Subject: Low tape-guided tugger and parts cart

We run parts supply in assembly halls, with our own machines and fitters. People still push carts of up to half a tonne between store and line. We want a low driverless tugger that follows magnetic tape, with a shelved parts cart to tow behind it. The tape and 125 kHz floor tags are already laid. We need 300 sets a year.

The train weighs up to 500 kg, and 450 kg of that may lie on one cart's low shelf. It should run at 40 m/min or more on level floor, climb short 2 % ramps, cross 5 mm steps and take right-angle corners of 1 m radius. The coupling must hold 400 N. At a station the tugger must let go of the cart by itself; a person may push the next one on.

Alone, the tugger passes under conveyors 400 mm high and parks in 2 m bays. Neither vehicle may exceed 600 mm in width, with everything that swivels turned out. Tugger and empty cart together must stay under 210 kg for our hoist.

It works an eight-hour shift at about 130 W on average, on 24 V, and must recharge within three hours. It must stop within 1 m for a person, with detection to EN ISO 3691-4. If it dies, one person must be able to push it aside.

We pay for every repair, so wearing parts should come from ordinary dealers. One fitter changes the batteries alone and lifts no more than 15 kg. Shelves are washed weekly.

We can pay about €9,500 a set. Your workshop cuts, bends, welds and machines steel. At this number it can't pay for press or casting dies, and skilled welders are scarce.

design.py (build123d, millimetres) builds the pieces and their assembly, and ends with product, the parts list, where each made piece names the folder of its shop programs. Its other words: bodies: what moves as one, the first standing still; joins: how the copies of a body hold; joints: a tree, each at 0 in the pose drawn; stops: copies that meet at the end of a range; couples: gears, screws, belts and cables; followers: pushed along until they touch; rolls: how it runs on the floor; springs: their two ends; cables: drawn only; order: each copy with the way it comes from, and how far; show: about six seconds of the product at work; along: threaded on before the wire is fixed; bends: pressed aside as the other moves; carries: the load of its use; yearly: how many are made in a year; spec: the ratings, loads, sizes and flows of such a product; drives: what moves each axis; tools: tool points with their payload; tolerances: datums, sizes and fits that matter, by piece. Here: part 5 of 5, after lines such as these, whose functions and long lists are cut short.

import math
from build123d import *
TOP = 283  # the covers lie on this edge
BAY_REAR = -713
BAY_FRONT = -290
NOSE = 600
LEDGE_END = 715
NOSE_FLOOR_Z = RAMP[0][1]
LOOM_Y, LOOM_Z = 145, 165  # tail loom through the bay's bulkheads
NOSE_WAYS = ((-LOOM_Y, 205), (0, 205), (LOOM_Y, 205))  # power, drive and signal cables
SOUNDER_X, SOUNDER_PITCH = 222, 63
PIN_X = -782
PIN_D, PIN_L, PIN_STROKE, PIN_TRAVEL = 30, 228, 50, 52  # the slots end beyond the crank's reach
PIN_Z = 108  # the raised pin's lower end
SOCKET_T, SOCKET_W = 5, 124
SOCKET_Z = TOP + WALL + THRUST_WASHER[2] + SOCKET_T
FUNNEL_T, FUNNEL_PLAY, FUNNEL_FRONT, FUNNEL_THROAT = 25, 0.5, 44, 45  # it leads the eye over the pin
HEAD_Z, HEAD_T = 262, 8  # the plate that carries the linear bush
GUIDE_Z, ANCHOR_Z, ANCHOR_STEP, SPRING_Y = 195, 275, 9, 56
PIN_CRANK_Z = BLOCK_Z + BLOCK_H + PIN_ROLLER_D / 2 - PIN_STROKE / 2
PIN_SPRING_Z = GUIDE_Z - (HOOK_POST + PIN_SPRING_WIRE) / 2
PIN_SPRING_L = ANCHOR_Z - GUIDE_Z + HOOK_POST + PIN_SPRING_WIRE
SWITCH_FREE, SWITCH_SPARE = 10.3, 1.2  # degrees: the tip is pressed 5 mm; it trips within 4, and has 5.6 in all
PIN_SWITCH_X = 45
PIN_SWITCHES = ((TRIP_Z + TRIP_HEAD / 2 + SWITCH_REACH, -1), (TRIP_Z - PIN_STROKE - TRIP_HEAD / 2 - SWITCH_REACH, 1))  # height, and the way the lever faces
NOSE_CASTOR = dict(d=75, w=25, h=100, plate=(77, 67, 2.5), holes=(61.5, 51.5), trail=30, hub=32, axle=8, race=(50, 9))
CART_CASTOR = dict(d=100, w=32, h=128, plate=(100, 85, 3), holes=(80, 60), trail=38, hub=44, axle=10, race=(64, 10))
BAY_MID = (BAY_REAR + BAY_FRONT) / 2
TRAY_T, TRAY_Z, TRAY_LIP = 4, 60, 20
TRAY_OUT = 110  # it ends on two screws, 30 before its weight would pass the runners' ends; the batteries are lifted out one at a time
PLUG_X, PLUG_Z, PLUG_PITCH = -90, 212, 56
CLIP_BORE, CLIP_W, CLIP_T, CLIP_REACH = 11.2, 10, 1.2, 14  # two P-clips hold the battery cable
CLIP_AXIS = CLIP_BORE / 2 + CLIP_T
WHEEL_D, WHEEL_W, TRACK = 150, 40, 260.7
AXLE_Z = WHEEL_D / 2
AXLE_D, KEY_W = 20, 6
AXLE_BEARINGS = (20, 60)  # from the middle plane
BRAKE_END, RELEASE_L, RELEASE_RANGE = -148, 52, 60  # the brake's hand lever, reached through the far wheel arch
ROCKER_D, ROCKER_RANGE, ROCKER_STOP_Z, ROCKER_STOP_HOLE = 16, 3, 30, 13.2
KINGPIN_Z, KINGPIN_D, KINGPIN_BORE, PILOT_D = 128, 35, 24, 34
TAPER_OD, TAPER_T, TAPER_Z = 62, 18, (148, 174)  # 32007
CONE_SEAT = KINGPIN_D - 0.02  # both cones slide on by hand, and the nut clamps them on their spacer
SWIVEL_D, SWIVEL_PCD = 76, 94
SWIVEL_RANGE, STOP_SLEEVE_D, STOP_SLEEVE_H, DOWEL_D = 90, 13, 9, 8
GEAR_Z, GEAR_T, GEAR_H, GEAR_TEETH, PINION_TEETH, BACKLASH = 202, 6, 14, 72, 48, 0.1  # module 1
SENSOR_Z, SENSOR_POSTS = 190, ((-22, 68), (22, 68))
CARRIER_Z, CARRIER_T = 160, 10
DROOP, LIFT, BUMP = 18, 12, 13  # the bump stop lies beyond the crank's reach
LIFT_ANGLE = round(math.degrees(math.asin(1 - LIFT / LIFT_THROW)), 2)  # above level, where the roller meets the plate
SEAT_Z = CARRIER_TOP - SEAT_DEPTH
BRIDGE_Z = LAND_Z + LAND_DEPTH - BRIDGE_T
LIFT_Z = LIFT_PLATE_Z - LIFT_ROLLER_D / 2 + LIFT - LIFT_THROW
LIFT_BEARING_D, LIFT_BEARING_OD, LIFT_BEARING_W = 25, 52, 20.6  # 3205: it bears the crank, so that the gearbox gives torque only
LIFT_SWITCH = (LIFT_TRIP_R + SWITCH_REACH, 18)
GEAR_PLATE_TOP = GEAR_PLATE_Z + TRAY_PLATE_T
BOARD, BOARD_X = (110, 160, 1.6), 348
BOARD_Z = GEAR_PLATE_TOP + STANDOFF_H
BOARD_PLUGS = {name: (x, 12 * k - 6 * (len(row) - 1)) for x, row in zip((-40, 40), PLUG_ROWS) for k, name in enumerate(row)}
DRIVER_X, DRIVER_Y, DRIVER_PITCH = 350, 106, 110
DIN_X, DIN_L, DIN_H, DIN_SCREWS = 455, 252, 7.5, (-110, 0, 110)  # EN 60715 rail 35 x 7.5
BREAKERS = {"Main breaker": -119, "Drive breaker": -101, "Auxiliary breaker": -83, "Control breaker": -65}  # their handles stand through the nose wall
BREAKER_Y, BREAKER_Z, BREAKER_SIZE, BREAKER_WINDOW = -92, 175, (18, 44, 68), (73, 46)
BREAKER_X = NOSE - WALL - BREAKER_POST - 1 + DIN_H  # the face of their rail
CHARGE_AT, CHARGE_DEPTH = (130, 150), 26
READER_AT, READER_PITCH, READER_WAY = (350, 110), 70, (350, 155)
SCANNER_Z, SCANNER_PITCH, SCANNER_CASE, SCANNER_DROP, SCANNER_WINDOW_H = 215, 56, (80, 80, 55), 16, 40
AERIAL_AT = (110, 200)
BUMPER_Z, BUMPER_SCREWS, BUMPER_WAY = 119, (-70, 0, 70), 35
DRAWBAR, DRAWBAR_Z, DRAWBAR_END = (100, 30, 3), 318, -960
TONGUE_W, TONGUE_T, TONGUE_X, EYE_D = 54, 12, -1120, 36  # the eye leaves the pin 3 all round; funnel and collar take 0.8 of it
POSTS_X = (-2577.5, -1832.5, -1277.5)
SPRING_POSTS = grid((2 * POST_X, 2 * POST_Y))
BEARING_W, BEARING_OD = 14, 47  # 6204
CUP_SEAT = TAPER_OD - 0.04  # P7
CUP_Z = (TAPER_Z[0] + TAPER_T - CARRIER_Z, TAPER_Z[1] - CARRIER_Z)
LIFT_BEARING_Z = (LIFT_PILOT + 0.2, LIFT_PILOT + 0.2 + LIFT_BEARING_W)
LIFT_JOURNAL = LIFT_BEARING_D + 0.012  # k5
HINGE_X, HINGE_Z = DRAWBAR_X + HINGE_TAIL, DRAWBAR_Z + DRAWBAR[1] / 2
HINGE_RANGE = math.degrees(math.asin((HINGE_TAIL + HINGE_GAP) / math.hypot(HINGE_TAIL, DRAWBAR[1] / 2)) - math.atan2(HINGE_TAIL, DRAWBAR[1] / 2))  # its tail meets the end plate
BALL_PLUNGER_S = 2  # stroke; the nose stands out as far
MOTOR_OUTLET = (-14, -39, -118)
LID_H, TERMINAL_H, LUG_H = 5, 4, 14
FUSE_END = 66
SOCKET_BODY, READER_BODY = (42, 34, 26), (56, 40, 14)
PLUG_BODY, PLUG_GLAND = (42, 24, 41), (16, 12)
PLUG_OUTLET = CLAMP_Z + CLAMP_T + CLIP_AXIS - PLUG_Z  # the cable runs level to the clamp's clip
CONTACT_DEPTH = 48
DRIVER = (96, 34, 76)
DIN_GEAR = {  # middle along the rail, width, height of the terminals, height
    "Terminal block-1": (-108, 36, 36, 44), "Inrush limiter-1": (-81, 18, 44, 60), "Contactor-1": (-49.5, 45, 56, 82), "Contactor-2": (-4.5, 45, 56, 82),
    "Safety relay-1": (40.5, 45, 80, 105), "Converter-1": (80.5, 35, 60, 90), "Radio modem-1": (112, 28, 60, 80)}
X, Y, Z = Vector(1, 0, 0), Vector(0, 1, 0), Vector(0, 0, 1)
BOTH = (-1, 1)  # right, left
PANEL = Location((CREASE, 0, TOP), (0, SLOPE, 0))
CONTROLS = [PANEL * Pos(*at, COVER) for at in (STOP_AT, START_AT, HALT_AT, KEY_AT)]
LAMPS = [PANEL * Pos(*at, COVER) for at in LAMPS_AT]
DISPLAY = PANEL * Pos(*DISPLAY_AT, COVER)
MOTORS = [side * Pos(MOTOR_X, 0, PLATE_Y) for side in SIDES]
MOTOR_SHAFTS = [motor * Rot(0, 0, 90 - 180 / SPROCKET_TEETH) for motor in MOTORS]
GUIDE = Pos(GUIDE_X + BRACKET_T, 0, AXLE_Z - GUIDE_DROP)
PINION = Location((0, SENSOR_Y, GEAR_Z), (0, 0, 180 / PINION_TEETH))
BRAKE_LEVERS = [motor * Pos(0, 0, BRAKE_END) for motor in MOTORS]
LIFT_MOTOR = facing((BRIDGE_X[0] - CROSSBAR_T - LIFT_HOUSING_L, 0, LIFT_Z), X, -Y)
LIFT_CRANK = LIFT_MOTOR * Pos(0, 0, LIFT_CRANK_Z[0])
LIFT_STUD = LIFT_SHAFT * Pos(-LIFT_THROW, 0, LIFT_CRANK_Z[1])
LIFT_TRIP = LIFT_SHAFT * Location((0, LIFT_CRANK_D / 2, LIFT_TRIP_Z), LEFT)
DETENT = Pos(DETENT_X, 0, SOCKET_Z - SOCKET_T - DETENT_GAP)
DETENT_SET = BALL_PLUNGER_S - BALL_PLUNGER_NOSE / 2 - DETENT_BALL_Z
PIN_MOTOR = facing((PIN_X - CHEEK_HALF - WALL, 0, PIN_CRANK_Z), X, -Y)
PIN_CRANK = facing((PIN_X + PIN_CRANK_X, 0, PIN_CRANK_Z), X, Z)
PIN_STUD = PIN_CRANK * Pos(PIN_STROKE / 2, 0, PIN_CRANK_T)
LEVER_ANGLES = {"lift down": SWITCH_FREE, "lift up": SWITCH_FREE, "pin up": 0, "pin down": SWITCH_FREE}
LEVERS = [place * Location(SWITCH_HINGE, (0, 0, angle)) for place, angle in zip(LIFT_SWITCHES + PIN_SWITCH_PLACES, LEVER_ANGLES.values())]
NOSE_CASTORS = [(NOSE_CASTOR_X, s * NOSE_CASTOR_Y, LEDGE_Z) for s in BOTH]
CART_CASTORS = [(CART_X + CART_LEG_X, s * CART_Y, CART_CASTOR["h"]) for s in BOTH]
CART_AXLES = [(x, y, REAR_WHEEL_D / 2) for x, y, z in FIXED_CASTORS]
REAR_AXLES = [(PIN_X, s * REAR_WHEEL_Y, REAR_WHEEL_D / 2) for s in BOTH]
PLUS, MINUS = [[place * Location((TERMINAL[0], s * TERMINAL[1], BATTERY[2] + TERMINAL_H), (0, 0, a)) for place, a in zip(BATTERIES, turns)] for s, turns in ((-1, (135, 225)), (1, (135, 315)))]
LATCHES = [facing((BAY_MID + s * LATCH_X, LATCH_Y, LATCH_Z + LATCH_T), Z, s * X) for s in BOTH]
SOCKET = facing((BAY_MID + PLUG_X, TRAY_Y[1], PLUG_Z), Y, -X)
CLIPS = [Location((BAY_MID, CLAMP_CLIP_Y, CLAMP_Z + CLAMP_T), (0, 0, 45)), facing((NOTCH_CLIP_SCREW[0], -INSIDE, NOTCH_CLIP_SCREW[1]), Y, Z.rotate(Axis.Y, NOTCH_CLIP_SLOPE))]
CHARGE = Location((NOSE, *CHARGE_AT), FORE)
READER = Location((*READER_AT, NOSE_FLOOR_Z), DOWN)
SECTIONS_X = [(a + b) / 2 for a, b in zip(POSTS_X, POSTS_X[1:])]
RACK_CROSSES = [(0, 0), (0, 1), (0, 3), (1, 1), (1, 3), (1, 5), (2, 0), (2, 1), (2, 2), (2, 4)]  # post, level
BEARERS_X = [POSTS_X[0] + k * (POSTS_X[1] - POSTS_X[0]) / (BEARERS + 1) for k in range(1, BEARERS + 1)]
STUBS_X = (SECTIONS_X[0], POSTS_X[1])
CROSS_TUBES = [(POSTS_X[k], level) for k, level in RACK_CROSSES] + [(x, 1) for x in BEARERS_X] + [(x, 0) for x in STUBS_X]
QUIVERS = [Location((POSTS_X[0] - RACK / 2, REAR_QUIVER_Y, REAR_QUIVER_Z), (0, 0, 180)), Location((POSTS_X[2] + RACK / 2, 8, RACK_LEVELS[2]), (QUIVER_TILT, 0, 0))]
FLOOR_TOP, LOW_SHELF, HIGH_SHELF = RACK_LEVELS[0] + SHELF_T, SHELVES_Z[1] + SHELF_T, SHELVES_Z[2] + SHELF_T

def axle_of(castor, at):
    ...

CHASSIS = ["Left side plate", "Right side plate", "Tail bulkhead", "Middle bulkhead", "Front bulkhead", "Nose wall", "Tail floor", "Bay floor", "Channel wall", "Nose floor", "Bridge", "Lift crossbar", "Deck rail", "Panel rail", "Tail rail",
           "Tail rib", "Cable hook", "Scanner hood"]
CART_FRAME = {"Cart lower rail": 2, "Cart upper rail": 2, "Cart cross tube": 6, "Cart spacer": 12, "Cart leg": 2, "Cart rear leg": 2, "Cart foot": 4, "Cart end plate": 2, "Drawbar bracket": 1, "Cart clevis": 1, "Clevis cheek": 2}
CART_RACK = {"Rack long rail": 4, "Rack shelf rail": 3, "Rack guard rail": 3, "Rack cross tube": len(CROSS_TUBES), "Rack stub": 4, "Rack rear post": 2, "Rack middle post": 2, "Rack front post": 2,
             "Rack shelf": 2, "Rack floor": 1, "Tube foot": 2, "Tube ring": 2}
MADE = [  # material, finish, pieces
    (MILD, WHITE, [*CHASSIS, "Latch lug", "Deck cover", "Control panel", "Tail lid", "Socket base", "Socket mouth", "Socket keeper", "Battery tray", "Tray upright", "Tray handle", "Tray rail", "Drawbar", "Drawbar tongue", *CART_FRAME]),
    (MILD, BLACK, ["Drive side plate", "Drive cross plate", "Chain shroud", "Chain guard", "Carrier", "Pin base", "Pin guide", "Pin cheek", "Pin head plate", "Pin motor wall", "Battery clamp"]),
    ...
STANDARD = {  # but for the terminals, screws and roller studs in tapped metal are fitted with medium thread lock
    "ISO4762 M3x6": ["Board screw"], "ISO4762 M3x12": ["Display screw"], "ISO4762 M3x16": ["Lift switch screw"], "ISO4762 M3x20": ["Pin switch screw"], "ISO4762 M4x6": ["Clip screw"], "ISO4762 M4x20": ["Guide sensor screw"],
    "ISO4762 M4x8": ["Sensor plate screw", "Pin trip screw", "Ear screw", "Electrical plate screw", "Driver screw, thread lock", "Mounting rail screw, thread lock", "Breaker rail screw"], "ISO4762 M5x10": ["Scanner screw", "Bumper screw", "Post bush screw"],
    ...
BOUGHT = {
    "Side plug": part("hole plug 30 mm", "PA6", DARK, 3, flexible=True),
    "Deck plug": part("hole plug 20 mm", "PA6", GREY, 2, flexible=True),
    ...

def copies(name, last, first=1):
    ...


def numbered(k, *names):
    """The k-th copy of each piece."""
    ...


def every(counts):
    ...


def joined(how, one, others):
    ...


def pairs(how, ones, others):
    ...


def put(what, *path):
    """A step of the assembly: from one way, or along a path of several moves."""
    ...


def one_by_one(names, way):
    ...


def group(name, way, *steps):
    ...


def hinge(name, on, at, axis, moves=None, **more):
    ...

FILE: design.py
def slide(name, on, at, axis, travel, moves=None, **more):
    return {**hinge(name, on, at, axis, moves, **more), "type": "slide", "range": travel}


HANDS = ((1, "right", -1), (2, "left", 1))  # copy, name, sign of y
LOADS = {"Deep bin": 1, "Deep bin edging": 1, "Paper tray": 1, "Paper tray edging": 1, "Papers": 1, "Divided tray": 1, "Divided tray edging": 1, "Short sleeve": 1, "Short sleeve edging": 1, "Tall sleeve": 1, "Tall sleeve edging": 1,
         "Liner": 1, "Liner edging": 1, "Liner strap": 1, "Cubbies": 1, "Cubby edging": 1, "Small bin": 1, "Short card tube": 1, "Short card tube rim": 1, "Card tube": 1, "Card tube rim": 1}
BODIES = {
    "chassis": ["Left side plate-1"],
    "carrier": every({"Carrier": 1, "Kingpin housing": 1, "Kingpin housing screw": 4, "Kingpin seal": 1, "Kingpin bearing cup": 2, "Swivel buffer": 2, "Buffer screw": 2, "Guide post": 6, "Lift pillar": 2, "Post screw": 8,
                      "Lift plate": 1, "Lift plate screw": 2, "Sensor plate": 1, "Sensor standoff": 2, "Sensor plate screw": 2, "Steering potentiometer": 1, "Potentiometer nut": 1}),
    "kingpin": every({"Kingpin": 1, "Swivel fork": 1, "Kingpin screw": 4, "Stop dowel": 1, "Kingpin bearing cone": 2, "Cone spacer": 1, "Dust cap": 1, "Kingpin nut": 1, "Swivel gear": 1, "Gear set screw": 1, "Rocker bush": 2, "Rocker shim": 2, "Rocker stop screw": 2}),
    "steering sensor": ["Sensor pinion-1", "Potentiometer shaft-1", "Gear set screw-2"],
    "drive frame": every({"Drive side plate": 2, "Drive cross plate": 2, "Axle housing": 2, "Axle housing screw": 8, "Axle bearing outer ring": 4, "Housing circlip": 2, "Drive gearhead": 2, "Drive motor": 2, "Drive brake": 2,
                          "Gearhead screw": 8, "Chain": 2, "Chain shroud": 2, "Chain guard": 2, "Guide bracket": 1, "Guard screw, thread lock": 4, "Guide sensor": 1, "Guide sensor screw": 2, "Guide sensor nut": 2, "Rocker pin": 1, "Rocker circlip": 2}),
    **{f"{hand} wheel": numbered(k, "Axle", "Bearing spacer", "Axle circlip", "Axle key", "Wheel sprocket", "Wheel hub", "Tyre", "Hub cap", "Wheel screw, thread lock") + copies("Axle bearing inner ring", 2 * k, 2 * k - 1) for k, hand, s in HANDS},
    **{f"{hand} motor": numbered(k, "Drive output shaft", "Motor sprocket", "Sprocket set screw") for k, hand, s in HANDS},
    **{f"{hand} brake release": [f"Brake lever-{k}"] for k, hand, s in HANDS},
    "lift crank": numbered(1, "Lift motor shaft", "Lift crank", "Lift bearing inner ring", "Lift circlip", "Lift trip screw", "Lift trip nut", "Lift roller stud"),
    "lift roller": ["Lift roller-1"],
    "pin crank": numbered(1, "Pin motor shaft", "Pin crank", "Crank set screw", "Pin roller stud"),
    "pin roller": ["Pin roller-1"],
    "tow pin": every({"Tow pin": 1, "Pin block": 1, "Pin cross bolt, thread lock": 1, "Pin trip screw": 1, "Pin guide screw": 2}),
    **{f"{name} lever": [f"Limit switch lever-{k}"] for k, name in enumerate(LEVER_ANGLES, 1)},
    **{f"{hand} {name}": [f"{piece}-{k}"] for k, hand, s in HANDS for name, piece in (("nose castor", "Nose castor fork"), ("nose wheel", "Nose castor wheel"), ("rear wheel", "Rear castor wheel"))},
    "tray": every({"Battery tray": 1, "Tray upright": 2, "Tray handle": 1, "Tray rail": 2, "Battery": 2, "Battery lid": 2, "Plus terminal": 1, "Minus terminal": 2, "Terminal screw": 4,
                   "Battery clamp": 1, "Clamp pad": 2, "Clamp screw": 2, "Fuse holder": 1, "Battery socket": 1, "Battery plug": 1, "Ear screw": 2, "Cable clip": 1, "Clip screw": 1}),
    "rear latch": ["Latch pin-1"],
    "front latch": ["Latch pin-2"],
    "socket": numbered(1, "Socket base", "Socket mouth", "Socket keeper", "Socket funnel") + copies("Funnel screw", 4),
    "detent": ["Detent ball-1"],
    "stop button": ["Emergency stop head-1"],
    "drawbar": every({"Drawbar": 1, "Drawbar tongue": 1, "Tongue screw, thread lock": 2, "Drawbar plug": 1}),
    "cart": every({**CART_FRAME, **CART_RACK, **LOADS, "Drawbar pin": 1, "Drawbar circlip": 2, "Drawbar buffer": 1, "Buffer stud": 1, "Buffer nut": 1, "Rail plug": 4, "Lower rail plug": 4, "Post plug": 6, "Drop pin": 1,
                   "Cart castor plate": 2, "Cart fixed castor bracket": 2, "Cart castor bolt": 8, "Cart fixed castor bolt": 8, "Cart castor nut": 16, "Crush sleeve": 4, "Rack washer": 8, "Rack bolt": 4, "Rack nut": 4}),
    **{f"cart {hand} {name}": [f"{piece}-{k}"] for k, hand, s in HANDS for name, piece in (("castor", "Cart castor fork"), ("front wheel", "Cart castor wheel"), ("rear wheel", "Cart fixed castor wheel"))}}

CROSS_MEMBERS = numbered(1, *CHASSIS[2:8], *CHASSIS[9:12], "Tail rib")
RACK_POSTS = {k: numbered(k, "Rack rear post", "Rack middle post", "Rack front post") for k in (1, 2)}


def cross_tubes(level, *places):
    return [f"Rack cross tube-{CROSS_TUBES.index((x, level)) + 1}" for x in places]


WELDS = [  # MIG fillets; TIG in the stainless rack
    *[join for side in ("Right side plate-1", "Left side plate-1") for join in joined("weld", side, CROSS_MEMBERS)],
    *[join for k, side in ((1, "Right side plate-1"), (2, "Left side plate-1")) for join in joined("weld", side, numbered(k, "Deck rail", "Panel rail", "Tail rail"))],
    *joined("weld", "Bay floor-1", numbered(1, "Tail bulkhead", "Middle bulkhead", "Channel wall")),
    *joined("weld", "Channel wall-1", numbered(1, "Left side plate", "Tail bulkhead", "Middle bulkhead")),
    *joined("weld", "Nose floor-1", numbered(1, "Front bulkhead", "Nose wall")),
    *joined("weld", "Tail floor-1", ["Tail bulkhead-1", "Tail rib-1"]), ["Bridge-1", "Lift crossbar-1", "weld"], ["Nose wall-1", "Scanner hood-1", "weld"],
    *pairs("weld", copies("Cable hook", 4), 2 * ["Right side plate-1"] + 2 * ["Left side plate-1"]),
    *joined("weld", "Socket base-1", ["Socket mouth-1", "Socket keeper-1"]),
    *joined("weld", "Battery tray-1", every({"Tray upright": 2, "Tray rail": 2})), *joined("weld", "Tray handle-1", copies("Tray upright", 2)),
    *[join for plate in copies("Drive side plate", 2) for join in joined("weld", plate, copies("Drive cross plate", 2))],
    *pairs("weld", copies("Drive side plate", 2), copies("Chain shroud", 2)),
    *[join for side in copies("Pin cheek", 2) for join in joined("weld", side, numbered(1, "Pin base", "Pin head plate", "Pin motor wall"))], ["Pin guide-1", "Pin base-1", "weld"],
    # Cart frame
    *[join for k in (1, 2) for join in joined("weld", f"Cart lower rail-{k}", [f"Cart cross tube-{n}" for n in (1, 3, 4, 6)] + copies("Cart spacer", 6 * k, 6 * k - 5) + numbered(k, "Cart leg", "Cart rear leg"))],
    *[join for k in (1, 2) for join in joined("weld", f"Cart upper rail-{k}", ["Cart cross tube-2", "Cart cross tube-5"] + copies("Cart spacer", 6 * k, 6 * k - 5))],
    *pairs("weld", every({"Cart rear leg": 2, "Cart leg": 2}), copies("Cart foot", 4)),
    *joined("weld", "Cart end plate-1", ["Cart cross tube-1", "Cart cross tube-2", "Cart clevis-1"]), *joined("weld", "Cart clevis-1", copies("Clevis cheek", 2)),
    *joined("weld", "Cart end plate-2", ["Cart cross tube-4", "Cart cross tube-5", "Drawbar bracket-1"]),
    # Rack
    *[join for k in (1, 2) for post, name in enumerate(RACK_POSTS[k]) for join in joined("weld", name, [f"Rack cross tube-{n}" for n, at in enumerate(RACK_CROSSES, 1) if at[0] == post and at != (1, 1)])],
    *[join for k in (1, 2) for name in RACK_POSTS[k][::2] for join in joined("weld", name, [f"Rack long rail-{k}", f"Rack long rail-{k + 2}"])],
    *[join for k in (1, 2) for join in joined("weld", f"Rack long rail-{k + 2}", [f"Rack middle post-{k}", *cross_tubes(1, POSTS_X[1], *BEARERS_X), "Rack shelf-1"])],
    *joined("weld", "Rack shelf-1", cross_tubes(1, *BEARERS_X)),  # stitched from below
    *[join for k in (1, 2) for join in joined("weld", f"Rack long rail-{k}", [*cross_tubes(0, *STUBS_X), "Rack floor-1"])],
    *[join for n, x in enumerate(STUBS_X) for name in copies("Rack stub", 2 * n + 2, 2 * n + 1) for join in joined("weld", name, cross_tubes(0, x) + cross_tubes(1, x))],
    *[join for k in (1, 2) for join in joined("weld", f"Rack shelf rail-{k}", [*RACK_POSTS[k][:2], "Rack shelf-2"])], *joined("weld", "Rack shelf rail-3", RACK_POSTS[2][:2]),
    *[join for n, k in ((1, 1), (2, 2), (3, 2)) for join in joined("weld", f"Rack guard rail-{n}", RACK_POSTS[k][1:])],
    *pairs("weld", every({"Tube foot": 2, "Tube ring": 2}), ["Rack rear post-1", "Rack cross tube-9", "Rack rear post-1", "Rack cross tube-10"])]
JOINS = WELDS + [
    *pairs("snap", copies("Side plug", 4), 2 * ["Right side plate-1"] + 2 * ["Left side plate-1"]), ["Deck plug-1", "Deck cover-1", "snap"],
    ["Pin foot bush-1", "Pin guide-1", "press"], ["Lift bearing inner ring-1", "Lift crank-1", "press"], *joined("press", "Swivel fork-1", copies("Rocker bush", 2)), ["Stop dowel-1", "Kingpin-1", "press"],
    *joined("press", "Kingpin housing-1", copies("Kingpin bearing cup", 2) + ["Kingpin seal-1"]),
    *pairs("press", copies("Axle bearing inner ring", 4), ["Axle-1", "Axle-1", "Axle-2", "Axle-2"]),
    *pairs("press", every({"Lower rail plug": 4, "Rail plug": 4}), 2 * copies("Cart lower rail", 2) + 2 * copies("Cart upper rail", 2)), ["Drawbar plug-1", "Drawbar-1", "press"],
    *pairs("press", copies("Post plug", 6), [name for pair in zip(*RACK_POSTS.values()) for name in pair]),
    *joined("snap", "Mounting rail-1", DIN_GEAR), *joined("snap", "Breaker rail-1", numbered(1, *BREAKERS)),
    *joined("snap", "Rocker pin-1", copies("Rocker circlip", 2)), ["Rocker pin-1", "Drive cross plate-2", "press"],
    *joined("snap", "Drawbar pin-1", copies("Drawbar circlip", 2)),
    *joined("rests", "Battery tray-1", copies("Battery", 2)), *joined("glue", "Battery clamp-1", copies("Clamp pad", 2)), ["Battery plug-1", "Battery socket-1", "snap"],
    ["Drop pin-1", "Cart clevis-1", "rests"], ["Liner strap-1", "Liner edging-1", "weld"], ["Papers-1", "Paper tray-1", "rests"],
    *pairs("rests", numbered(1, "Short card tube", "Card tube"), copies("Tube foot", 2)), ["Card tube-1", "Tube ring-2", "rests"],
    *pairs("rests", numbered(1, "Deep bin", "Paper tray", "Divided tray", "Cubbies", "Small bin"), 3 * ["Rack shelf-2"] + 2 * ["Rack shelf-1"]),
    *pairs("rests", numbered(1, "Short sleeve", "Tall sleeve", "Liner"), 3 * ["Rack floor-1"])]

PIN_TOP = (PIN_X, 0, DRAWBAR_Z - TONGUE_T / 2)
LIFT_DOWN, LIFT_UP = -90 - LIFT_ANGLE, 90 - LIFT_ANGLE
SOCKET_RANGE = 143.01  # the cart's foot meets the tractor's side
JOINTS = [
    slide("suspension", "chassis", (0, 0, CARRIER_Z), Z, [-DROOP, BUMP], "carrier"),
    hinge("swivel", "carrier", (0, 0, CARRIER_Z), Z, "kingpin", range=[-SWIVEL_RANGE, SWIVEL_RANGE]),
    hinge("steering sensor", "carrier", PINION.position, Z),
    hinge("rocker", "kingpin", (0, 0, AXLE_Z), X, "drive frame", range=[-ROCKER_RANGE, ROCKER_RANGE], after={"lift crank": LIFT_UP}),
    *[hinge(f"{hand} wheel", "drive frame", (0, s * TRACK / 2, AXLE_Z), Y) for k, hand, s in HANDS],
    *[hinge(f"{hand} motor", "drive frame", MOTORS[k - 1].position, Y) for k, hand, s in HANDS],
    *[hinge(f"{hand} brake release", "drive frame", BRAKE_LEVERS[k - 1].position, s * Y, range=[0, RELEASE_RANGE], holds_by=numbered(k, "Drive brake", "Brake lever")) for k, hand, s in HANDS],
    hinge("lift crank", "chassis", LIFT_CRANK.position, X, range=[LIFT_DOWN, LIFT_UP]),
    hinge("lift roller", "lift crank", LIFT_STUD.position, X),
    hinge("pin crank", "chassis", PIN_CRANK.position, X, range=[0, 180]),
    hinge("pin roller", "pin crank", PIN_STUD.position, X),
    slide("tow pin", "chassis", (PIN_X, 0, HEAD_Z), Z, [-PIN_TRAVEL, 0]),
    *[hinge(f"{name} lever", "chassis", place.position, place.z_axis.direction, range=[-SWITCH_SPARE - angle, SWITCH_FREE - angle]) for (name, angle), place in zip(LEVER_ANGLES.items(), LEVERS)],
    *[hinge(f"{hand} nose castor", "chassis", NOSE_CASTORS[k - 1], Z) for k, hand, s in HANDS],
    *[hinge(f"{hand} nose wheel", f"{hand} nose castor", axle_of(NOSE_CASTOR, NOSE_CASTORS[k - 1]), Y) for k, hand, s in HANDS],
    *[hinge(f"{hand} rear wheel", "chassis", REAR_AXLES[k - 1], Y) for k, hand, s in HANDS],
    slide("tray", "chassis", (BAY_MID, 0, TRAY_Z), Y, [-TRAY_OUT, 0], after={"rear latch": 5, "front latch": 5}),
    *[slide(f"{end} latch", "chassis", place.position, Z, [0, 5]) for end, place in zip(("rear", "front"), LATCHES)],
    slide("stop button", "chassis", CONTROLS[0].position, -CONTROLS[0].z_axis.direction, [0, 5], holds_by=["Emergency stop-1", "Emergency stop head-1"]),
    hinge("socket", "chassis", (PIN_X, 0, SOCKET_Z - SOCKET_T / 2), Z, range=[-SOCKET_RANGE, SOCKET_RANGE], holds_by=["Detent ball-1", "Socket base-1"]),
    slide("detent", "chassis", DETENT.position, Z, [DETENT_SET - BALL_PLUNGER_S, DETENT_SET]),
    slide("hitch", "socket", PIN_TOP, -X, [-FUNNEL_PLAY, 400], "drawbar", comes_out=True, after={"pin crank": 180}),
    hinge("drawbar hinge", "drawbar", (HINGE_X, 0, HINGE_Z), Y, "cart", range=[-HINGE_RANGE, HINGE_RANGE], holds_by=["Drawbar buffer-1", "Drawbar-1"]),
    *[hinge(f"cart {hand} castor", "cart", CART_CASTORS[k - 1], Z) for k, hand, s in HANDS],
    *[hinge(f"cart {hand} front wheel", f"cart {hand} castor", axle_of(CART_CASTOR, CART_CASTORS[k - 1]), Y) for k, hand, s in HANDS],
    *[hinge(f"cart {hand} rear wheel", "cart", CART_AXLES[k - 1], Y) for k, hand, s in HANDS]]


def axle_steps(k, out):
    inner, outer = [numbered(n, "Axle bearing inner ring", "Axle bearing outer ring") for n in (2 * k - 1, 2 * k)]
    return [
        put(f"Axle housing-{k}", -12 * out, 120 * Z), put(copies("Axle housing screw", 4 * k, 4 * k - 3), out),
        *group(f"axle {k}", [out], put(f"Axle-{k}"), put(outer, -out), put(f"Bearing spacer-{k}", -out), put(inner, -out), put(f"Axle circlip-{k}", -out), put(f"Axle key-{k}", -Z)),
        put(f"Housing circlip-{k}", out)]


def wheel_steps(k, out):
    return [
        put(numbered(k, "Drive gearhead", "Drive motor", "Drive brake", "Brake lever", "Drive output shaft"), -45 * out, 140 * out.Y * X), put(copies("Gearhead screw", 4 * k, 4 * k - 3), out),
        put(numbered(k, "Wheel sprocket", "Motor sprocket"), out), put(f"Sprocket set screw-{k}", MOTOR_SHAFTS[k - 1].x_axis.direction),
        {"put": [f"Chain-{k}"], "in_place": "opened"},
        put(numbered(k, "Wheel hub", "Tyre"), out),
        *one_by_one(numbered(k, "Hub cap", "Wheel screw, thread lock", "Chain guard"), out)]


def nut_steps(names, drop=14):
    """Nuts under a castor's plate go in from its two sides."""
    return [put(names[k::2], -drop * Z, 40 * s * Y) for k, s in enumerate(BOTH)]


PANEL_UP = PANEL.z_axis.direction
ORDER = [
    # The chassis is welded and coated
    put("Left side plate-1"), put(numbered(1, "Tail bulkhead", "Middle bulkhead", "Front bulkhead", "Nose wall", "Lift crossbar"), -Y), put(numbered(1, "Tail floor", "Bay floor", "Nose floor", "Bridge"), -Y),
    put(["Channel wall-1", "Scanner hood-1"], Z), put("Tail rib-1", -Z), put("Right side plate-1", -Y), put(copies("Cable hook", 4), -200 * Z),
    put(every({"Deck rail": 2, "Panel rail": 2, "Tail rail": 2}), Z),
    put(copies("Side plug", 2), -Y), put(copies("Side plug", 4, 3), Y), put(copies("Grommet", 5), 20 * X, -30 * Y + 200 * Z),
    put("Notch grommet-1", -20 * X, 250 * Z), put("Lead grommet-1", 80 * X, 200 * Z), put("Lead grommet-2", -Z),
    *[put(numbered(k, "Nose castor plate", "Nose castor fork", "Nose castor wheel"), -Z) for k in (1, 2)], put(copies("Nose castor bolt", 8), Z), *nut_steps(copies("Nose castor nut", 8)),
    # Lift
    *group("lift", [-45 * X, 150 * Z],
           put("Lift housing-1"), put(numbered(1, "Lift bearing outer ring", "Lift bearing inner ring"), -X), put("Lift crank-1", X), put("Lift circlip-1", -X),
           put(["Lift roller stud-1", "Lift roller-1"], X), put(["Lift gearmotor-1", "Lift motor shaft-1"], -X)),
    put(copies("Lift motor screw", 4), X), *[put(numbered(k, "Limit switch", "Limit switch lever"), 10 * X, 120 * Z) for k in (1, 2)], put(copies("Lift switch screw", 4), X),
    *group("lift trip", [LIFT_TRIP.z_axis.direction], put("Lift trip screw-1"), put("Lift trip nut-1", -LIFT_TRIP.z_axis.direction)),
    # The drive unit is built on the bench and raised into the chassis
    *group("drive unit", [-Z],
           put("Drive side plate-1"), put(copies("Drive cross plate", 2), Y), put("Drive side plate-2", Y), put("Chain shroud-1", -Y), put("Chain shroud-2", Y), *axle_steps(1, -Y), *axle_steps(2, Y),
           *group("fork", [Z], put("Swivel fork-1"), put("Rocker bush-1", -X), put("Rocker bush-2", X)),
           put(copies("Rocker shim", 2), -Z), put("Rocker pin-1", X), put(numbered(1, "Rocker circlip", "Rocker stop screw"), -X), put(numbered(2, "Rocker circlip", "Rocker stop screw"), X),
           put("Kingpin-1", Z), put(copies("Kingpin screw", 4) + ["Stop dowel-1"], Z), *wheel_steps(1, -Y), *wheel_steps(2, Y),
           put("Guide bracket-1", Y), put(copies("Guard screw, thread lock", 2), -Y), put(copies("Guard screw, thread lock", 4, 3), Y), put("Guide sensor-1", X), put(copies("Guide sensor screw", 2), X), put(copies("Guide sensor nut", 2), -12 * X, -80 * Z),
           *group("carrier", [Z], put("Kingpin housing-1"), put(numbered(1, "Kingpin bearing cone", "Kingpin bearing cup"), -Z), put("Kingpin seal-1", -Z),
                  put(copies("Swivel buffer", 2), -Z), put(copies("Buffer screw", 2), -Z), put("Carrier-1", Z),
                  put(every({"Kingpin housing screw": 4, "Guide post": 6, "Lift pillar": 2, "Sensor standoff": 2}), Z), put(copies("Post screw", 8), -Z)),
           put("Cone spacer-1", Z), put(numbered(2, "Kingpin bearing cone", "Kingpin bearing cup"), Z), *one_by_one(numbered(1, "Dust cap", "Kingpin nut"), Z),
           *group("steering sensor", [Z], put("Sensor plate-1"), put(["Steering potentiometer-1", "Potentiometer shaft-1"], -Z), put("Potentiometer nut-1", Z)),
           put(copies("Sensor plate screw", 2), Z), *one_by_one(["Swivel gear-1", "Sensor pinion-1"], Z), put("Gear set screw-1", X), put("Gear set screw-2", PINION.x_axis.direction),
           put(copies("Suspension spring", 4), Z)),
    put(copies("Post bush", 6), Z), put(copies("Post bush screw", 24), Z), put("Lift plate-1", Z), put(copies("Lift plate screw", 2), Z),
    # Tow pin module and rear wheels
    *group("pin module", [Z],
           put("Pin base-1"), put("Pin guide-1", -Z), put(copies("Pin cheek", 2), Z), put(["Pin head plate-1", "Pin motor wall-1"], Z), put("Pin foot bush-1", -Z),
           put(["Pin gearmotor-1", "Pin motor shaft-1"], -X), put(copies("Pin motor screw", 4), X),
           put("Pin crank-1", X), put("Crank set screw-1", -Y), put(["Pin roller stud-1", "Pin roller-1"], X), put("Linear bush-1", Z), put(copies("Bush screw", 4), Z),
           put("Pin block-1", X), put("Tow pin-1", -Z), put(["Pin cross bolt, thread lock-1", "Pin trip screw-1"], X),
           *[step for k, hand, s in HANDS for step in (put(f"Pin spring-{k}", s * Y), put(numbered(k, "Pin guide screw", "Spring anchor"), s * Y))],
           *[put(numbered(k, "Limit switch", "Limit switch lever"), X) for k in (3, 4)], put(copies("Pin switch washer", 4), Y), put(copies("Pin switch screw", 4), Y), put(copies("Pin switch nut", 4), -10 * Y, 60 * X)),
    *[put(numbered(k, "Rear castor bracket", "Rear castor wheel"), -Z) for k in (1, 2)], put(copies("Rear castor bolt", 8), -Z), put(copies("Rear castor nut", 8), 22 * Z, -300 * X),
    # Electrics
    put(["Obstacle scanner-1", "Scanner window-1"], X), put(copies("Scanner screw", 2), -X), put(["Aerial-1", "Bumper-1"], X), put(["Aerial nut-1", *copies("Bumper screw", 3)], -15 * X, -30 * Y + 200 * Z),
    put("Charging socket-1", X), put("Control nut-5", -30 * X, -30 * Y + 200 * Z), put(copies("Breaker standoff", 2), -15 * X, 200 * Z),
    *group("breakers", [-40 * X, 200 * Z], put("Breaker rail-1"), *one_by_one(numbered(1, *BREAKERS), X)), put(copies("Breaker rail screw", 2), -15 * X, 200 * Z),
    put("Marker reader-1", -Z), put(copies("Ear screw", 4, 3), -Z), put(copies("Plate standoff", 6), Z),
    *group("electrical plate", [Z],
           put("Electrical plate-1"), put(every({"Board standoff": 8, "Motor driver": 2, "Mounting rail": 1}), Z), put(every({"Controller board": 1, "Driver screw, thread lock": 4, "Mounting rail screw, thread lock": 3}), Z),
           put(copies("Board screw", 8), Z), *one_by_one(DIN_GEAR, Z)),
    put(copies("Electrical plate screw", 6), Z), put("Cable clip-2", Y), put("Clip screw-2", Y),
    # Battery tray
    put(copies("Tray runner", 2), 6 * Z, -340 * Y), put(copies("Runner screw, thread lock", 6), Z), put(copies("Latch lug", 2), Z),
    *[put(copies(name, 2 * k, 2 * k - 1), 25 * s * X, -150 * Z) for k, hand, s in HANDS for name in ("Lug washer", "Lug screw, thread lock")],
    *group("tray", [-Y],
           put("Battery tray-1"), put(copies("Tray upright", 2), -Y), put("Tray handle-1", -Y), put(copies("Tray rail", 2), Z), put("Battery socket-1", Y), put(copies("Ear screw", 2), Y),
           *[put(numbered(k, "Battery", "Battery lid"), Z) for k in (1, 2)], put(every({"Fuse holder": 1, "Plus terminal": 1, "Minus terminal": 2}), Z), put(copies("Terminal screw", 4), Z),
           *group("clamp", [Z], put("Battery clamp-1"), put(copies("Clamp pad", 2), -Z)), put(copies("Clamp screw", 2), Y)),
    put(copies("Tray stop washer", 2), Z), put(copies("Tray stop screw", 2), Z), *[put(numbered(k, "Latch body", "Latch pin"), Z) for k in (1, 2)],
    *one_by_one(numbered(1, "Battery plug", "Cable clip", "Clip screw"), Z),
    # Covers
    *group("deck", [Z], put("Deck cover-1"), put("Sounder-1", -Z), put(copies("Sounder screw", 4) + ["Deck plug-1"], Z), put(copies("Sounder nut", 4), -Z)),
    *group("panel", [Z],
           put("Control panel-1"), put(["Emergency stop-1", "Emergency stop head-1"], PANEL_UP), *[put(numbered(k, "Push button", "Push button cap"), PANEL_UP) for k in (1, 2)],
           put(["Key switch-1", "Key switch lock-1"], PANEL_UP), put(["Display-1", "Display screen-1"], PANEL_UP), put(every({"Status lamp": 3, "Display screw": 4}), PANEL_UP),
           put(every({"Control nut": 4, "Lamp nut": 3, "Display nut": 4}), -PANEL_UP), put(every({"Emergency stop contacts": 1, "Push button contacts": 2, "Key switch contacts": 1}), -PANEL_UP)),
    *group("lid", [Z],
           put("Tail lid-1"), put("Thrust washer-1", Z), *group("socket", [Z], put("Socket base-1"), *one_by_one(["Socket mouth-1", "Socket keeper-1"], Z), put("Socket collar-1", 13 * Z, 120 * X),
                                                              put("Socket funnel-1", -X), put(copies("Funnel screw", 4), Z)),
           put(copies("Collar screw, thread lock", 4), -Z), put(["Detent body-1", "Detent ball-1"], -Z), put("Detent nut-1", -Z)),
    put(copies("Cover screw, thread lock", 6) + copies("Cover screw, thread lock", 16, 13), Z), put(copies("Cover screw, thread lock", 12, 7), PANEL_UP),
    # The cart is built, loaded and pushed into the socket with the pin held down level with its base
    {"group": "cart", "steps": [
        put("Cart lower rail-1"), put([f"Cart cross tube-{n}" for n in (1, 3, 4, 6)], Y), put("Cart lower rail-2", Y), put(copies("Cart spacer", 12), Z), put(copies("Cart upper rail", 2), Z),
        put(["Cart cross tube-2", "Cart cross tube-5"], Z), put(every({"Cart rear leg": 2, "Cart leg": 2}), -Z), put(copies("Cart foot", 4), -Z), *one_by_one(["Cart end plate-1", "Cart clevis-1"], -X), *one_by_one(["Cart end plate-2", "Drawbar bracket-1"], X),
        put("Clevis cheek-1", -Y), put("Clevis cheek-2", Y), put(["Drawbar buffer-1", "Buffer stud-1"], Z), put("Buffer nut-1", -Z), put("Drawbar-1", Z), put("Drawbar pin-1", Y), put("Drawbar circlip-1", -Y), put("Drawbar circlip-2", Y),
        put("Drawbar tongue-1", -Z), put(copies("Tongue screw, thread lock", 2), Z), put("Drop pin-1", Z), put("Drawbar plug-1", X),
        *[put(copies("Rail plug", 2 * k, 2 * k - 1) + copies("Lower rail plug", 2 * k, 2 * k - 1), s * X) for k, hand, s in HANDS],
        *[put(numbered(k, *unit), -Z) for k in (1, 2) for unit in (("Cart castor plate", "Cart castor fork", "Cart castor wheel"), ("Cart fixed castor bracket", "Cart fixed castor wheel"))],
        put(every({"Cart fixed castor bolt": 8, "Cart castor bolt": 8}), Z), *nut_steps(copies("Cart castor nut", 8), 18), *nut_steps(copies("Cart castor nut", 16, 9)),
        *group("rack", [Z],
               put("Rack rear post-1"), put(["Rack long rail-1", "Rack long rail-3", "Rack shelf rail-1"], X), put("Rack middle post-1", Z), put("Rack guard rail-1", X), put("Rack front post-1", X),
               put(copies("Rack cross tube", len(CROSS_TUBES)), Y), put(["Rack floor-1", *copies("Rack stub", 4)], Y), put(RACK_POSTS[2], Y),
               put(["Rack long rail-2", "Rack long rail-4", "Rack shelf rail-2", "Rack shelf rail-3", "Rack guard rail-2", "Rack guard rail-3"], Y), put(copies("Rack shelf", 2), -Y),
               put(numbered(1, "Tube foot", "Tube ring"), -X), put(numbered(2, "Tube foot", "Tube ring"), X)),
        put(copies("Post plug", 6), Z), put(copies("Crush sleeve", 4), -150 * Z), put(copies("Rack washer", 4), -Z), put(copies("Rack bolt", 4), -150 * Z),
        *[put(names, 20 * Z, -470 * Y) for names in (copies("Rack washer", 8, 5), copies("Rack nut", 4))],
        *[put(numbered(1, name, f"{name} rim"), place.z_axis.direction) for name, place in zip(("Short card tube", "Card tube"), QUIVERS)],
        *[put(numbered(1, name, f"{name} edging"), Z) for name in ("Deep bin", "Paper tray", "Divided tray", "Short sleeve", "Tall sleeve")],
        put(numbered(1, "Liner", "Liner edging", "Liner strap"), Z), put("Papers-1", Z), put(["Cubbies-1", "Cubby edging-1"], -Y), put("Small bin-1", -Y)]},
    {**put("@cart", -X), "aside": {copy: [0, 0, SOCKET_Z - PIN_Z - PIN_L] for copy in BODIES["tow pin"]}}]

RED, BLUE, DULL, SHEATH = "#c0281e plastic", "#2a4f9c plastic", "black rubber", "#9a9aa2 plastic"


def cable(d, finish, *way, body="chassis"):
    """A cable along a line of points, with its corners rounded; a name in the line is the body that carries the points after it."""
    points = []
    for entry in way:
        if isinstance(entry, str):
            body = entry
        else:
            points.append((body, Vector(entry)))
    runs = [(b - a).normalized() for (_, a), (_, b) in zip(points, points[1:])]
    through = [(*points[0], runs[0])]
    for (body, corner), before, after in zip(points[1:], runs, runs[1:]):
        tangent = 3.7 * d * math.tan(math.radians(before.get_angle(after)) / 2)
        through += [(body, corner - before * tangent, before), (body, corner + after * tangent, after)] if tangent > 0.1 else [(body, corner, before)]
    return {"d": d, "finish": finish, "through": [[body, [round(v, 2) for v in at], [round(v, 3) for v in run]] for body, at, run in through + [(*points[-1], runs[-1])]]}


def on(place, *point):
    return tuple((place * Pos(point)).position)


def clipped(k, along):
    """A point on the battery cable's line through a clip."""
    return on(CLIPS[k], -CLIP_REACH, along, CLIP_AXIS)


def pack_lead(finish, lug, start, x, z):
    """From an end pole over the rear battery, round the end of the tray's back wall and into the socket."""
    first, end = on(lug, start, 0, LUG_H / 2), on(SOCKET, SOCKET_BODY[0] / 2, -9, z)
    return cable(6, finish, first, (x, first[1] + first[0] - x, first[2] - 3), (x, end[1], first[2] - 3), (x, *end[1:]), end, body="tray")


def down_to(end, height):
    return (*end[:2], height), end


def hoop(d, finish, start, end, height):
    """Up from one terminal, across, and down to another."""
    return cable(d, finish, *down_to(start, height)[::-1], *down_to(end, height))


def socket(name, along=0):
    return (BOARD_X + BOARD_PLUGS[name][0] + along, BOARD_PLUGS[name][1], BOARD_Z + BOARD[2])


def terminal(name, end, offset=0, out=30):
    """A screw terminal on the rear (-1) or front (1) shoulder of a module on the rail."""
    return (DIN_X + out * end, DIN_GEAR[name][0] + offset, GEAR_PLATE_TOP + DIN_H + DIN_GEAR[name][2])


def breaker_terminal(name, end):
    """The lower (-1) or upper (1) terminal of a breaker."""
    return (BREAKER_X + BREAKER_SIZE[1] / 2, BREAKERS[name], BREAKER_Z + 40 * end)


def to_breaker(d, name, start):
    return hoop(d, RED, start, breaker_terminal(name, 1), BREAKER_Z + 58)


def from_breaker(d, name, end, height):
    x, y, z = breaker_terminal(name, -1)
    return cable(d, RED, (x, y, z), (x, y, z - 18), (x - 46, y, z - 18), (x - 46, y, height), *down_to(end, height))


def driver_terminal(s, x):
    return (DRIVER_X + x, s * (DRIVER_Y - 5), GEAR_PLATE_TOP + DRIVER[2] + 10)


def lane(way, dy, dz):
    """A cable's own line through one of the front bulkhead's grommets."""
    return lambda x: (x, NOSE_WAYS[way][0] + dy, NOSE_WAYS[way][1] + dz)


def to_board(line, start, name, turn, height):
    return line(start), line(turn), *down_to(socket(name), height)


def tail_cable(d, name, dy, dz, turn, height, *start):
    low = [(x, LOOM_Y + dy, LOOM_Z + dz) for x in (BAY_REAR - 42, BAY_FRONT + 30)]
    return cable(d, DULL, *start, *low, *to_board(lane(2, dy, dz), -170, name, turn, height))


def swivel_cable(d, finish, x, y, top, line, start, *end):
    """From the drive frame up the kingpin's bore and forward in a loop, under the bridge."""
    return cable(d, finish, "drive frame", *start, (x, y, 107), "carrier", (x, y, top), "chassis", (130, line(0)[1], 212), line(190), *end)


def from_panel(k, d, finish, place, depth, end):
    """The k-th lead of the panel's loom. It hangs in a service loop of 300 mm, so that the panel can be lifted off and laid on the deck with everything connected."""
    start, y = on(place, 0, 0, -depth), 46 + 5.5 * k
    drop = on(place, 0, 0, -depth - (start[2] - 200) / PANEL_UP.Z)
    return cable(d, finish, start, drop, (500, y, 200), (584, y, 200), (584, y, 126), (522, y, 126), (522, y, 190), *down_to(end, 190))


LUG_END = (28, 0, LUG_H / 2)
MAIN, LIFT_LANE, LEFT_LANE, RIGHT_LANE, GUIDE_LANE = lane(0, 3, -6), lane(0, -6, 6), lane(1, 6, 3), lane(1, -6, 3), lane(1, 0, -7)
BLOCK, LIMITER, FIRST, SECOND, RELAY, CONVERTER, MODEM = DIN_GEAR
# Supply rails. Each has its own 0 V lead back to the terminal block; the chassis carries no current. The four breakers are worked from outside, at the nose.
#   Battery, 25.6 V 60 Ah: two 12.8 V LiFePO4 blocks in series, each with its own BMS, 50 A fuse on the plus pole, socket and plug, grey 2 x 6 mm2 cable, 32 A main breaker, terminal block.
#   Charge, 28.4 V 20 A: an off-board LiFePO4 charger (constant current, then constant voltage, no float) on the 25 A socket at the nose, 2 x 4 mm2 to the terminal block.
#   Drive, 24 V 20 A: two contactors in series, drive breaker and inrush limiter, 2.5 mm2 to each motor driver (5.5 A rated, 10 A peak each).
#   Auxiliary, 24 V 6 A: the same contactors and the auxiliary breaker, to the board's two bridges (lift 3.2 A, pin 1.2 A at most).
#   Control, 24 V 2.5 A: control breaker, key switch and stabilised converter, by two-core cables to the safety relay and the board, which makes 3.3 V and feeds the sensors.
#   Brakes, 24 V 2 x 0.3 A: from the converter through the second pole of each contactor, in series, to the drivers' brake terminals, which have no path to their DC links.
# Loads and inputs
#   Wheel motors, their Hall encoders, brakes and release switches: one hybrid cable each, through the kingpin, to its driver; the drivers hang on the board's CAN bus.
#   Lift and pin motors: the board's bridges, each by a two-core cable. Four limit switches, start and halt: the board's inputs. Steering potentiometer: its analogue input.
#   Guide sensor (through the kingpin), marker reader, display and radio modem: the board's RS-485 bus. The scanner's two PNP warning outputs: divided inputs, to slow and to halt.
#   Lamps and sounder: low-side outputs. There is no fan.
# Safety circuit, which needs no firmware
#   The relay has an input pair each for the stop button's two contacts, the scanner's two OSSDs, the bumper's 8k2 edge and the charging socket's interlock.
#   Any of them drops both contactors. Their first poles cut all four motors and their second poles both brake coils, so the brakes close whatever the drivers or the motors' back-EMF do.
#   If both mirror contacts have closed, the relay pulls in again: by itself 2 s after the scanner's field is clear, and after any other stop by the start button's second contact.
#   The protective field reaches 1 m ahead of the bumper. From 0.785 m/s the rated train runs 0.16 m in 0.2 s of delay and brakes in 0.40 m.
#   With the power off, a lever on each brake frees its wheel and the vehicle is pushed clear; the drivers refuse to run until both levers are back.
#   In curves the controller keeps to 0.3 m/s and the rated 200 N, so that on level floor the tractor's weight should keep both rear wheels down; a crest asks for ballast, still to be sized.
#   The route may slope 2 % with the rated train and 4 % with the empty cart, change its slope by 3.5 % and have steps of 5 mm. The wheels follow a dip of 5.1 % and a crest of 3.7 %.
CABLES = [
    # Battery and power
    cable(6, DULL, on(MINUS[0], *LUG_END), on(MINUS[0], 70, 0, 9), (BAY_MID, 161, 263), on(PLUS[1], 70, 0, 9), on(PLUS[1], *LUG_END), body="tray"),
    pack_lead(RED, PLUS[0], FUSE_END, BAY_MID - 165, 20), pack_lead(DULL, MINUS[1], LUG_END[0], BAY_MID - 153, 10),
    cable(11, SHEATH, on(SOCKET, 0, PLUG_OUTLET, 1 - PLUG_GLAND[1]), clipped(0, -PLUG_X * math.sqrt(2) - CLIP_REACH), clipped(0, -10),
          "chassis", clipped(1, -94), clipped(1, 24), MAIN(-178), MAIN(340), *down_to(terminal(BLOCK, -1, -11, 32), 170), body="tray"),
    to_breaker(4, "Main breaker", terminal(BLOCK, 1, -13, 26)), from_breaker(4, "Main breaker", terminal(BLOCK, 1, -13, 36), 160),
    cable(7, DULL, on(CHARGE, 0, 0, -CHARGE_DEPTH), (506, *CHARGE_AT), (506, -50, CHARGE_AT[1]), *down_to(terminal(BLOCK, 1, 13, 35), CHARGE_AT[1])),

    hoop(4, RED, terminal(BLOCK, 1, 6, 26), terminal(FIRST, 1, -12), 142), hoop(4, RED, terminal(FIRST, -1, 12), terminal(SECOND, -1, -4), 142),
    to_breaker(4, "Drive breaker", terminal(SECOND, 1, -14)), from_breaker(4, "Drive breaker", terminal(LIMITER, 1), 168),
    *[hoop(4, RED, terminal(LIMITER, -1, 4 * s), driver_terminal(s, 36), height) for s, height in ((-1, 186), (1, 176))],
    *[hoop(4, DULL, terminal(BLOCK, -1, offset, 36), driver_terminal(s, 26), height) for s, offset, height in ((-1, 0, 180), (1, 6, 194))],
    to_breaker(3, "Auxiliary breaker", terminal(SECOND, 1, -6)), from_breaker(3, "Auxiliary breaker", socket("auxiliary", -2), 166),
    hoop(3, DULL, terminal(BLOCK, -1, 12, 36), socket("auxiliary", 2), 156),
    to_breaker(3, "Control breaker", terminal(BLOCK, 1, -1, 26)), from_breaker(3, "Control breaker", terminal(BLOCK, 1, 2, 36), 146),
    from_panel(0, 3, DULL, CONTROLS[3] * Pos(-12, 0, 0), CONTACT_DEPTH, terminal(BLOCK, 1, -6, 36)),
    from_panel(1, 3, DULL, CONTROLS[3] * Pos(12, 0, 0), CONTACT_DEPTH, terminal(CONVERTER, -1, -10)),
    hoop(3, DULL, terminal(BLOCK, -1, 14, 27), terminal(CONVERTER, -1, 4, 27), 176),
    hoop(4, DULL, terminal(CONVERTER, 1, 10), socket("supply"), 184),
    hoop(3, DULL, terminal(CONVERTER, 1, -2), terminal(RELAY, 1, 16), 164),
    # Safety circuit; each contactor's cable carries its coil and its mirror contact
    from_panel(2, 4, DULL, CONTROLS[0], CONTACT_DEPTH, terminal(RELAY, -1, 14)),
    from_panel(3, 3, BLUE, CONTROLS[1] * Pos(12, 0, 0), CONTACT_DEPTH, terminal(RELAY, -1, 6)),
    cable(4, DULL, (LEDGE_END, BUMPER_WAY, BUMPER_Z), (540, BUMPER_WAY, BUMPER_Z), (540, BUMPER_WAY, 182), *down_to(terminal(RELAY, 1, -5), 182)),
    cable(4, SHEATH, (NOSE, 3, SCANNER_Z), (540, 3, SCANNER_Z), *down_to(terminal(RELAY, 1, -15), SCANNER_Z)),
    cable(3, BLUE, on(CHARGE, 0, 6, -CHARGE_DEPTH), (550, CHARGE_AT[0] + 6, CHARGE_AT[1]), (512, CHARGE_AT[0] + 6, 178), *down_to(terminal(RELAY, 1, 6), 178)),
    hoop(4, BLUE, terminal(RELAY, -1, -18), terminal(FIRST, -1, -8), 170), hoop(4, BLUE, terminal(RELAY, -1, -11, 36), terminal(SECOND, -1, 0, 36), 164),
    hoop(3, BLUE, terminal(RELAY, -1, -3), socket("relay"), 160),
    # Brake rail
    hoop(3, RED, terminal(CONVERTER, 1, -8, 36), terminal(FIRST, 1, 4, 36), 150), hoop(3, RED, terminal(FIRST, -1, 2, 26), terminal(SECOND, -1, 8, 26), 148),
    *[hoop(3, RED, terminal(SECOND, 1, offset, 27), driver_terminal(s, x), height) for s, offset, x, height in ((-1, 18, 13, 162), (1, 0, -12, 182))],
    # Drive unit
    swivel_cable(7, DULL, 2, -5, 254, LEFT_LANE, (on(MOTORS[1], *MOTOR_OUTLET), (70, -48, 114), (34, -46, 107.5)), LEFT_LANE(DRIVER_X - 32), *down_to(driver_terminal(1, -32), 185)),
    swivel_cable(7, DULL, -5, 2, 262, RIGHT_LANE, (on(MOTORS[0], *MOTOR_OUTLET), (-70, 48, 114), (-36, 48, 108)), RIGHT_LANE(DRIVER_X - 20), *down_to(driver_terminal(-1, -20), 175)),
    swivel_cable(5, SHEATH, 4, 5, 244, GUIDE_LANE, (on(GUIDE, 9, 40, 12.5), (196, 40, 126), (66, 40, 126), (40, 40, 108)), GUIDE_LANE(socket("guide")[0]), *down_to(socket("guide"), 150)),
    *[hoop(4, BLUE, driver_terminal(s, 0), socket(f"{hand} driver"), 164) for k, hand, s in HANDS],
    cable(4, SHEATH, "carrier", (9, 76, SENSOR_Z - 5), (24, 76, SENSOR_Z - 4), "chassis", (100, 76, 196), *to_board(lane(2, -7, -4), 100, "steering", 312, 192)),
    # Lift and tow pin
    cable(6, DULL, on(LIFT_MOTOR, 126, 27, -27), LIFT_LANE(-146), LIFT_LANE(324), (324, -105, 211), *down_to(socket("lift motor"), 160)),
    *[cable(4, DULL, *[(x, s * y, LIFT_Z - LIFT_SWITCH[1]) for x, y in ((-80, LIFT_SWITCH[0] + 8), (-80, 78), (-32, 78))], *to_board(line, -32, name, turn, height))
      for s, line, name, turn, height in ((-1, lane(0, 4, 8), "lift down", 306, 190), (1, lane(2, -5, 7), "lift up", 304, 176))],
    tail_cable(5, "pin motor", 8, 3, 394, 146, on(PIN_MOTOR, -94, 0, -16.5), (PIN_X - 80, LOOM_Y + 8, PIN_CRANK_Z - 10)),
    tail_cable(4, "pin up", 0, 0, 370, 164, (PIN_X + PIN_SWITCH_X + 8, 36, PIN_SWITCHES[0][0] + 8), (PIN_X + PIN_SWITCH_X + 8, 36, 272), (PIN_X + 45, 110, 272), (PIN_X - 20, LOOM_Y, 215), (PIN_X - 20, LOOM_Y, LOOM_Z)),
    tail_cable(4, "pin down", 2, -8, 302, 164, (PIN_X + PIN_SWITCH_X + 4, 30.7, PIN_SWITCHES[1][0]), (PIN_X + PIN_SWITCH_X + 4, 0, PIN_SWITCHES[1][0]), (PIN_X + PIN_SWITCH_X + 4, 0, 256), (PIN_X + 58, 20, 276), (PIN_X + 58, 120, 276), (PIN_X - 4, LOOM_Y - 8, 205), (PIN_X - 4, LOOM_Y - 4, LOOM_Z - 8)),
    # Nose and panel
    cable(4, DULL, (SOUNDER_X, 25, TOP - 27), (SOUNDER_X, 100, TOP - 27), *to_board(lane(2, 2, 9), 235, "sounder", 356, 126)),
    cable(3.5, SHEATH, on(READER, 0, -20, 9), (*READER_WAY, NOSE_FLOOR_Z - 13), (*READER_WAY, 156), *down_to(socket("reader"), 156)),
    cable(5, SHEATH, (NOSE, -2, SCANNER_Z), (520, -2, SCANNER_Z), (470, -2, 213), *down_to(socket("scanner"), 213)),
    hoop(4, SHEATH, terminal(MODEM, -1), socket("radio"), 178),
    cable(3, DULL, (NOSE - 12, *AERIAL_AT), (terminal(MODEM, 1)[0], *AERIAL_AT), terminal(MODEM, 1, -2)),
    from_panel(4, 4, DULL, CONTROLS[1], CONTACT_DEPTH, socket("start")), from_panel(5, 4, DULL, CONTROLS[2], CONTACT_DEPTH, socket("halt")), from_panel(6, 5, DULL, DISPLAY, 30, socket("display")),
    *[from_panel(k, 3, DULL, place, 28, socket(f"{colour} lamp")) for k, place, colour in zip((7, 8, 9), LAMPS, ("red", "amber", "green"))]]

product = {
    "name": "Low-profile tugger AGV with parts cart",
    "yearly": 300,
    "pieces": {
        **{name: {"folder": name.lower().replace(" ", "_"), "material": material, "finish": finish} for material, finish, names in MADE for name in names},
        **{name: {"bought": size} for size, names in STANDARD.items() for name in names},
        **BOUGHT},
    "bodies": BODIES,
    "joins": JOINS,
    "joints": JOINTS,
    "stops": [
        {"joint": "suspension", "at": -DROOP, "between": ["Lift plate-1", "Lift crossbar-1"]},
        {"joint": "suspension", "at": BUMP, "between": ["Carrier-1", "Post bush-1"]},
        *[{"joint": "swivel", "at": s * SWIVEL_RANGE, "between": ["Stop dowel-1", f"Swivel buffer-{k}"]} for k, s in ((1, 1), (2, -1))],
        *[{"joint": "rocker", "at": s * ROCKER_RANGE, "between": ["Rocker stop screw-1", "Drive cross plate-1"]} for s in BOTH],
        *[{"joint": "tow pin", "at": z, "between": ["Pin guide screw-1", "Pin cheek-1"]} for z in (0, -PIN_TRAVEL)],
        {"joint": "hitch", "at": -FUNNEL_PLAY, "between": ["Drawbar tongue-1", "Socket funnel-1"]},
        *[{"joint": "drawbar hinge", "at": s * HINGE_RANGE, "between": ["Drawbar-1", "Cart end plate-2"]} for s in BOTH],
        *[{"joint": "socket", "at": -s * SOCKET_RANGE, "between": [f"Cart foot-{k + 2}", f"{hand.title()} side plate-1"]} for k, hand, s in HANDS],
        {"joint": "tray", "at": 0, "between": ["Battery tray-1", "Channel wall-1"]},
        {"joint": "tray", "at": -TRAY_OUT, "between": ["Tray rail-1", "Tray stop screw-1"]}],
    "couples": [
        *[{"follows": f"{hand} motor", "drive": f"{hand} wheel", "between": numbered(k, "Motor sprocket", "Wheel sprocket"), "belt": f"Chain-{k}"} for k, hand, s in HANDS],
        {"follows": "steering sensor", "drive": "swivel", "ratio": -GEAR_TEETH / PINION_TEETH, "between": ["Sensor pinion-1", "Swivel gear-1"]}],
    "followers": [
        {"joint": "suspension", "between": ["Lift plate-1", "Lift roller-1"], "toward": -1},
        {"joint": "tow pin", "between": ["Pin block-1", "Pin roller-1"], "toward": 1},
        {"joint": "detent", "between": ["Detent ball-1", "Socket base-1"], "toward": 1},
        *[{"joint": f"{name} lever", "between": [f"Limit switch lever-{k}", f"{name.split()[0].title()} trip screw-1"], "toward": 1} for k, name in enumerate(LEVER_ANGLES, 1)]],
    "bends": [["Drawbar buffer-1", "Drawbar-1"]],
    "springs": [
        *[{"copy": f"Suspension spring-{k}", "from": ["carrier", [x, y, SEAT_Z]], "to": ["chassis", [x, y, BRIDGE_Z]]} for k, (x, y) in enumerate(SPRING_POSTS, 1)],
        *[{"copy": f"Pin spring-{k}", "from": ["tow pin", [PIN_X, s * SPRING_Y, PIN_SPRING_Z]], "to": ["chassis", [PIN_X, s * SPRING_Y, PIN_SPRING_Z + PIN_SPRING_L]]} for k, hand, s in HANDS]],
    "rolls": {"along": [1, 0, 0], "wheels": [
        *[[f"{hand} {joint}", f"{piece}-{k}"] for k, hand, s in HANDS for joint, piece in (("wheel", "Tyre"), ("nose wheel", "Nose castor wheel"), ("rear wheel", "Rear castor wheel"))],
        *[[f"cart {hand} {joint}", f"{piece}-{k}"] for k, hand, s in HANDS for joint, piece in (("front wheel", "Cart castor wheel"), ("rear wheel", "Cart fixed castor wheel"))]]},
    "drives": [
        *[{"joint": f"{hand} wheel", "by": numbered(k, "Drive gearhead", "Drive output shaft"), "rated": 7.6, "peak": 15, "speed": 600, "brake": True} for k, hand, s in HANDS],
        {"joint": "lift crank", "by": ["Lift gearmotor-1", "Lift motor shaft-1"], "rated": 20, "peak": 35, "speed": 60, "brake": False},  # both worms hold by locking themselves
        {"joint": "pin crank", "by": ["Pin gearmotor-1", "Pin motor shaft-1"], "rated": 3.5, "peak": 7, "speed": 48, "brake": False}],
    "tools": [{"on": "Rack shelf-1", "at": [SECTIONS_X[0], 0, LOW_SHELF], "payload_kg": 450}],  # the goods of a whole 500 kg train are laid on this one cart
    "carries": [{"on": ["Rack shelf-1"], "newtons": 4415}],
    "tolerances": {  # bearing seats
        "Kingpin": {"general": "ISO 2768-mK", "features": [{"at": [CONE_SEAT / 2, 0, TAPER_Z[0] - KINGPIN_Z + TAPER_T / 2], "size": "js6", "ra": 0.8}]},
        "Lift housing": {"general": "ISO 2768-mK", "features": [{"at": [LIFT_BEARING_OD / 2, 0, sum(LIFT_BEARING_Z) / 2], "size": "H7", "ra": 0.8}]},
        "Lift crank": {"general": "ISO 2768-mK", "features": [{"at": [LIFT_JOURNAL / 2, 0, sum(LIFT_BEARING_Z) / 2], "size": "js6", "ra": 0.8}]},
        "Kingpin housing": {"general": "ISO 2768-mK", "datums": [[45, 0, 0], [SWIVEL_D / 2 - 0.03, 0, 5]], "features": [{"at": [CUP_SEAT / 2, 0, z], "size": "JS7", "ra": 0.8} for z in (CUP_Z[0] - 7, CUP_Z[1] + 7)]},
        "Axle housing": {"general": "ISO 2768-mK", "features": [{"at": [BEARING_OD / 2, 0, AXLE_BEARINGS[1]], "size": "H7", "ra": 0.8}]},
        "Axle": {"general": "ISO 2768-mK", "features": [{"at": [AXLE_D / 2 + 0.005, 0, AXLE_BEARINGS[1]], "size": "js6", "ra": 0.8}]}},
    "cables": CABLES,
    "order": ORDER,
    "show": [
        {"move": {"roll": 500}, "seconds": 1.4},
        {"move": {"swivel": 45, "socket": -15}, "seconds": 0.6},
        {"move": {"swivel": -45, "socket": 15}, "seconds": 0.9},
        {"move": {"swivel": 0, "socket": 0, "roll": 800}, "seconds": 0.9},
        {"move": {"pin crank": 180}, "seconds": 1},
        {"move": {"roll": 1200, "hitch": 400}, "seconds": 1.1},
        {"move": {"lift crank": LIFT_UP}, "seconds": 1}],
    "spec": {"grams": 175000, "volts": 24, "watts": 130, "run_hours": 8, "loads": [{"on": "Tow pin-1", "newtons": 400, "way": [-1, 0, 0], "at": list(PIN_TOP)}]}}
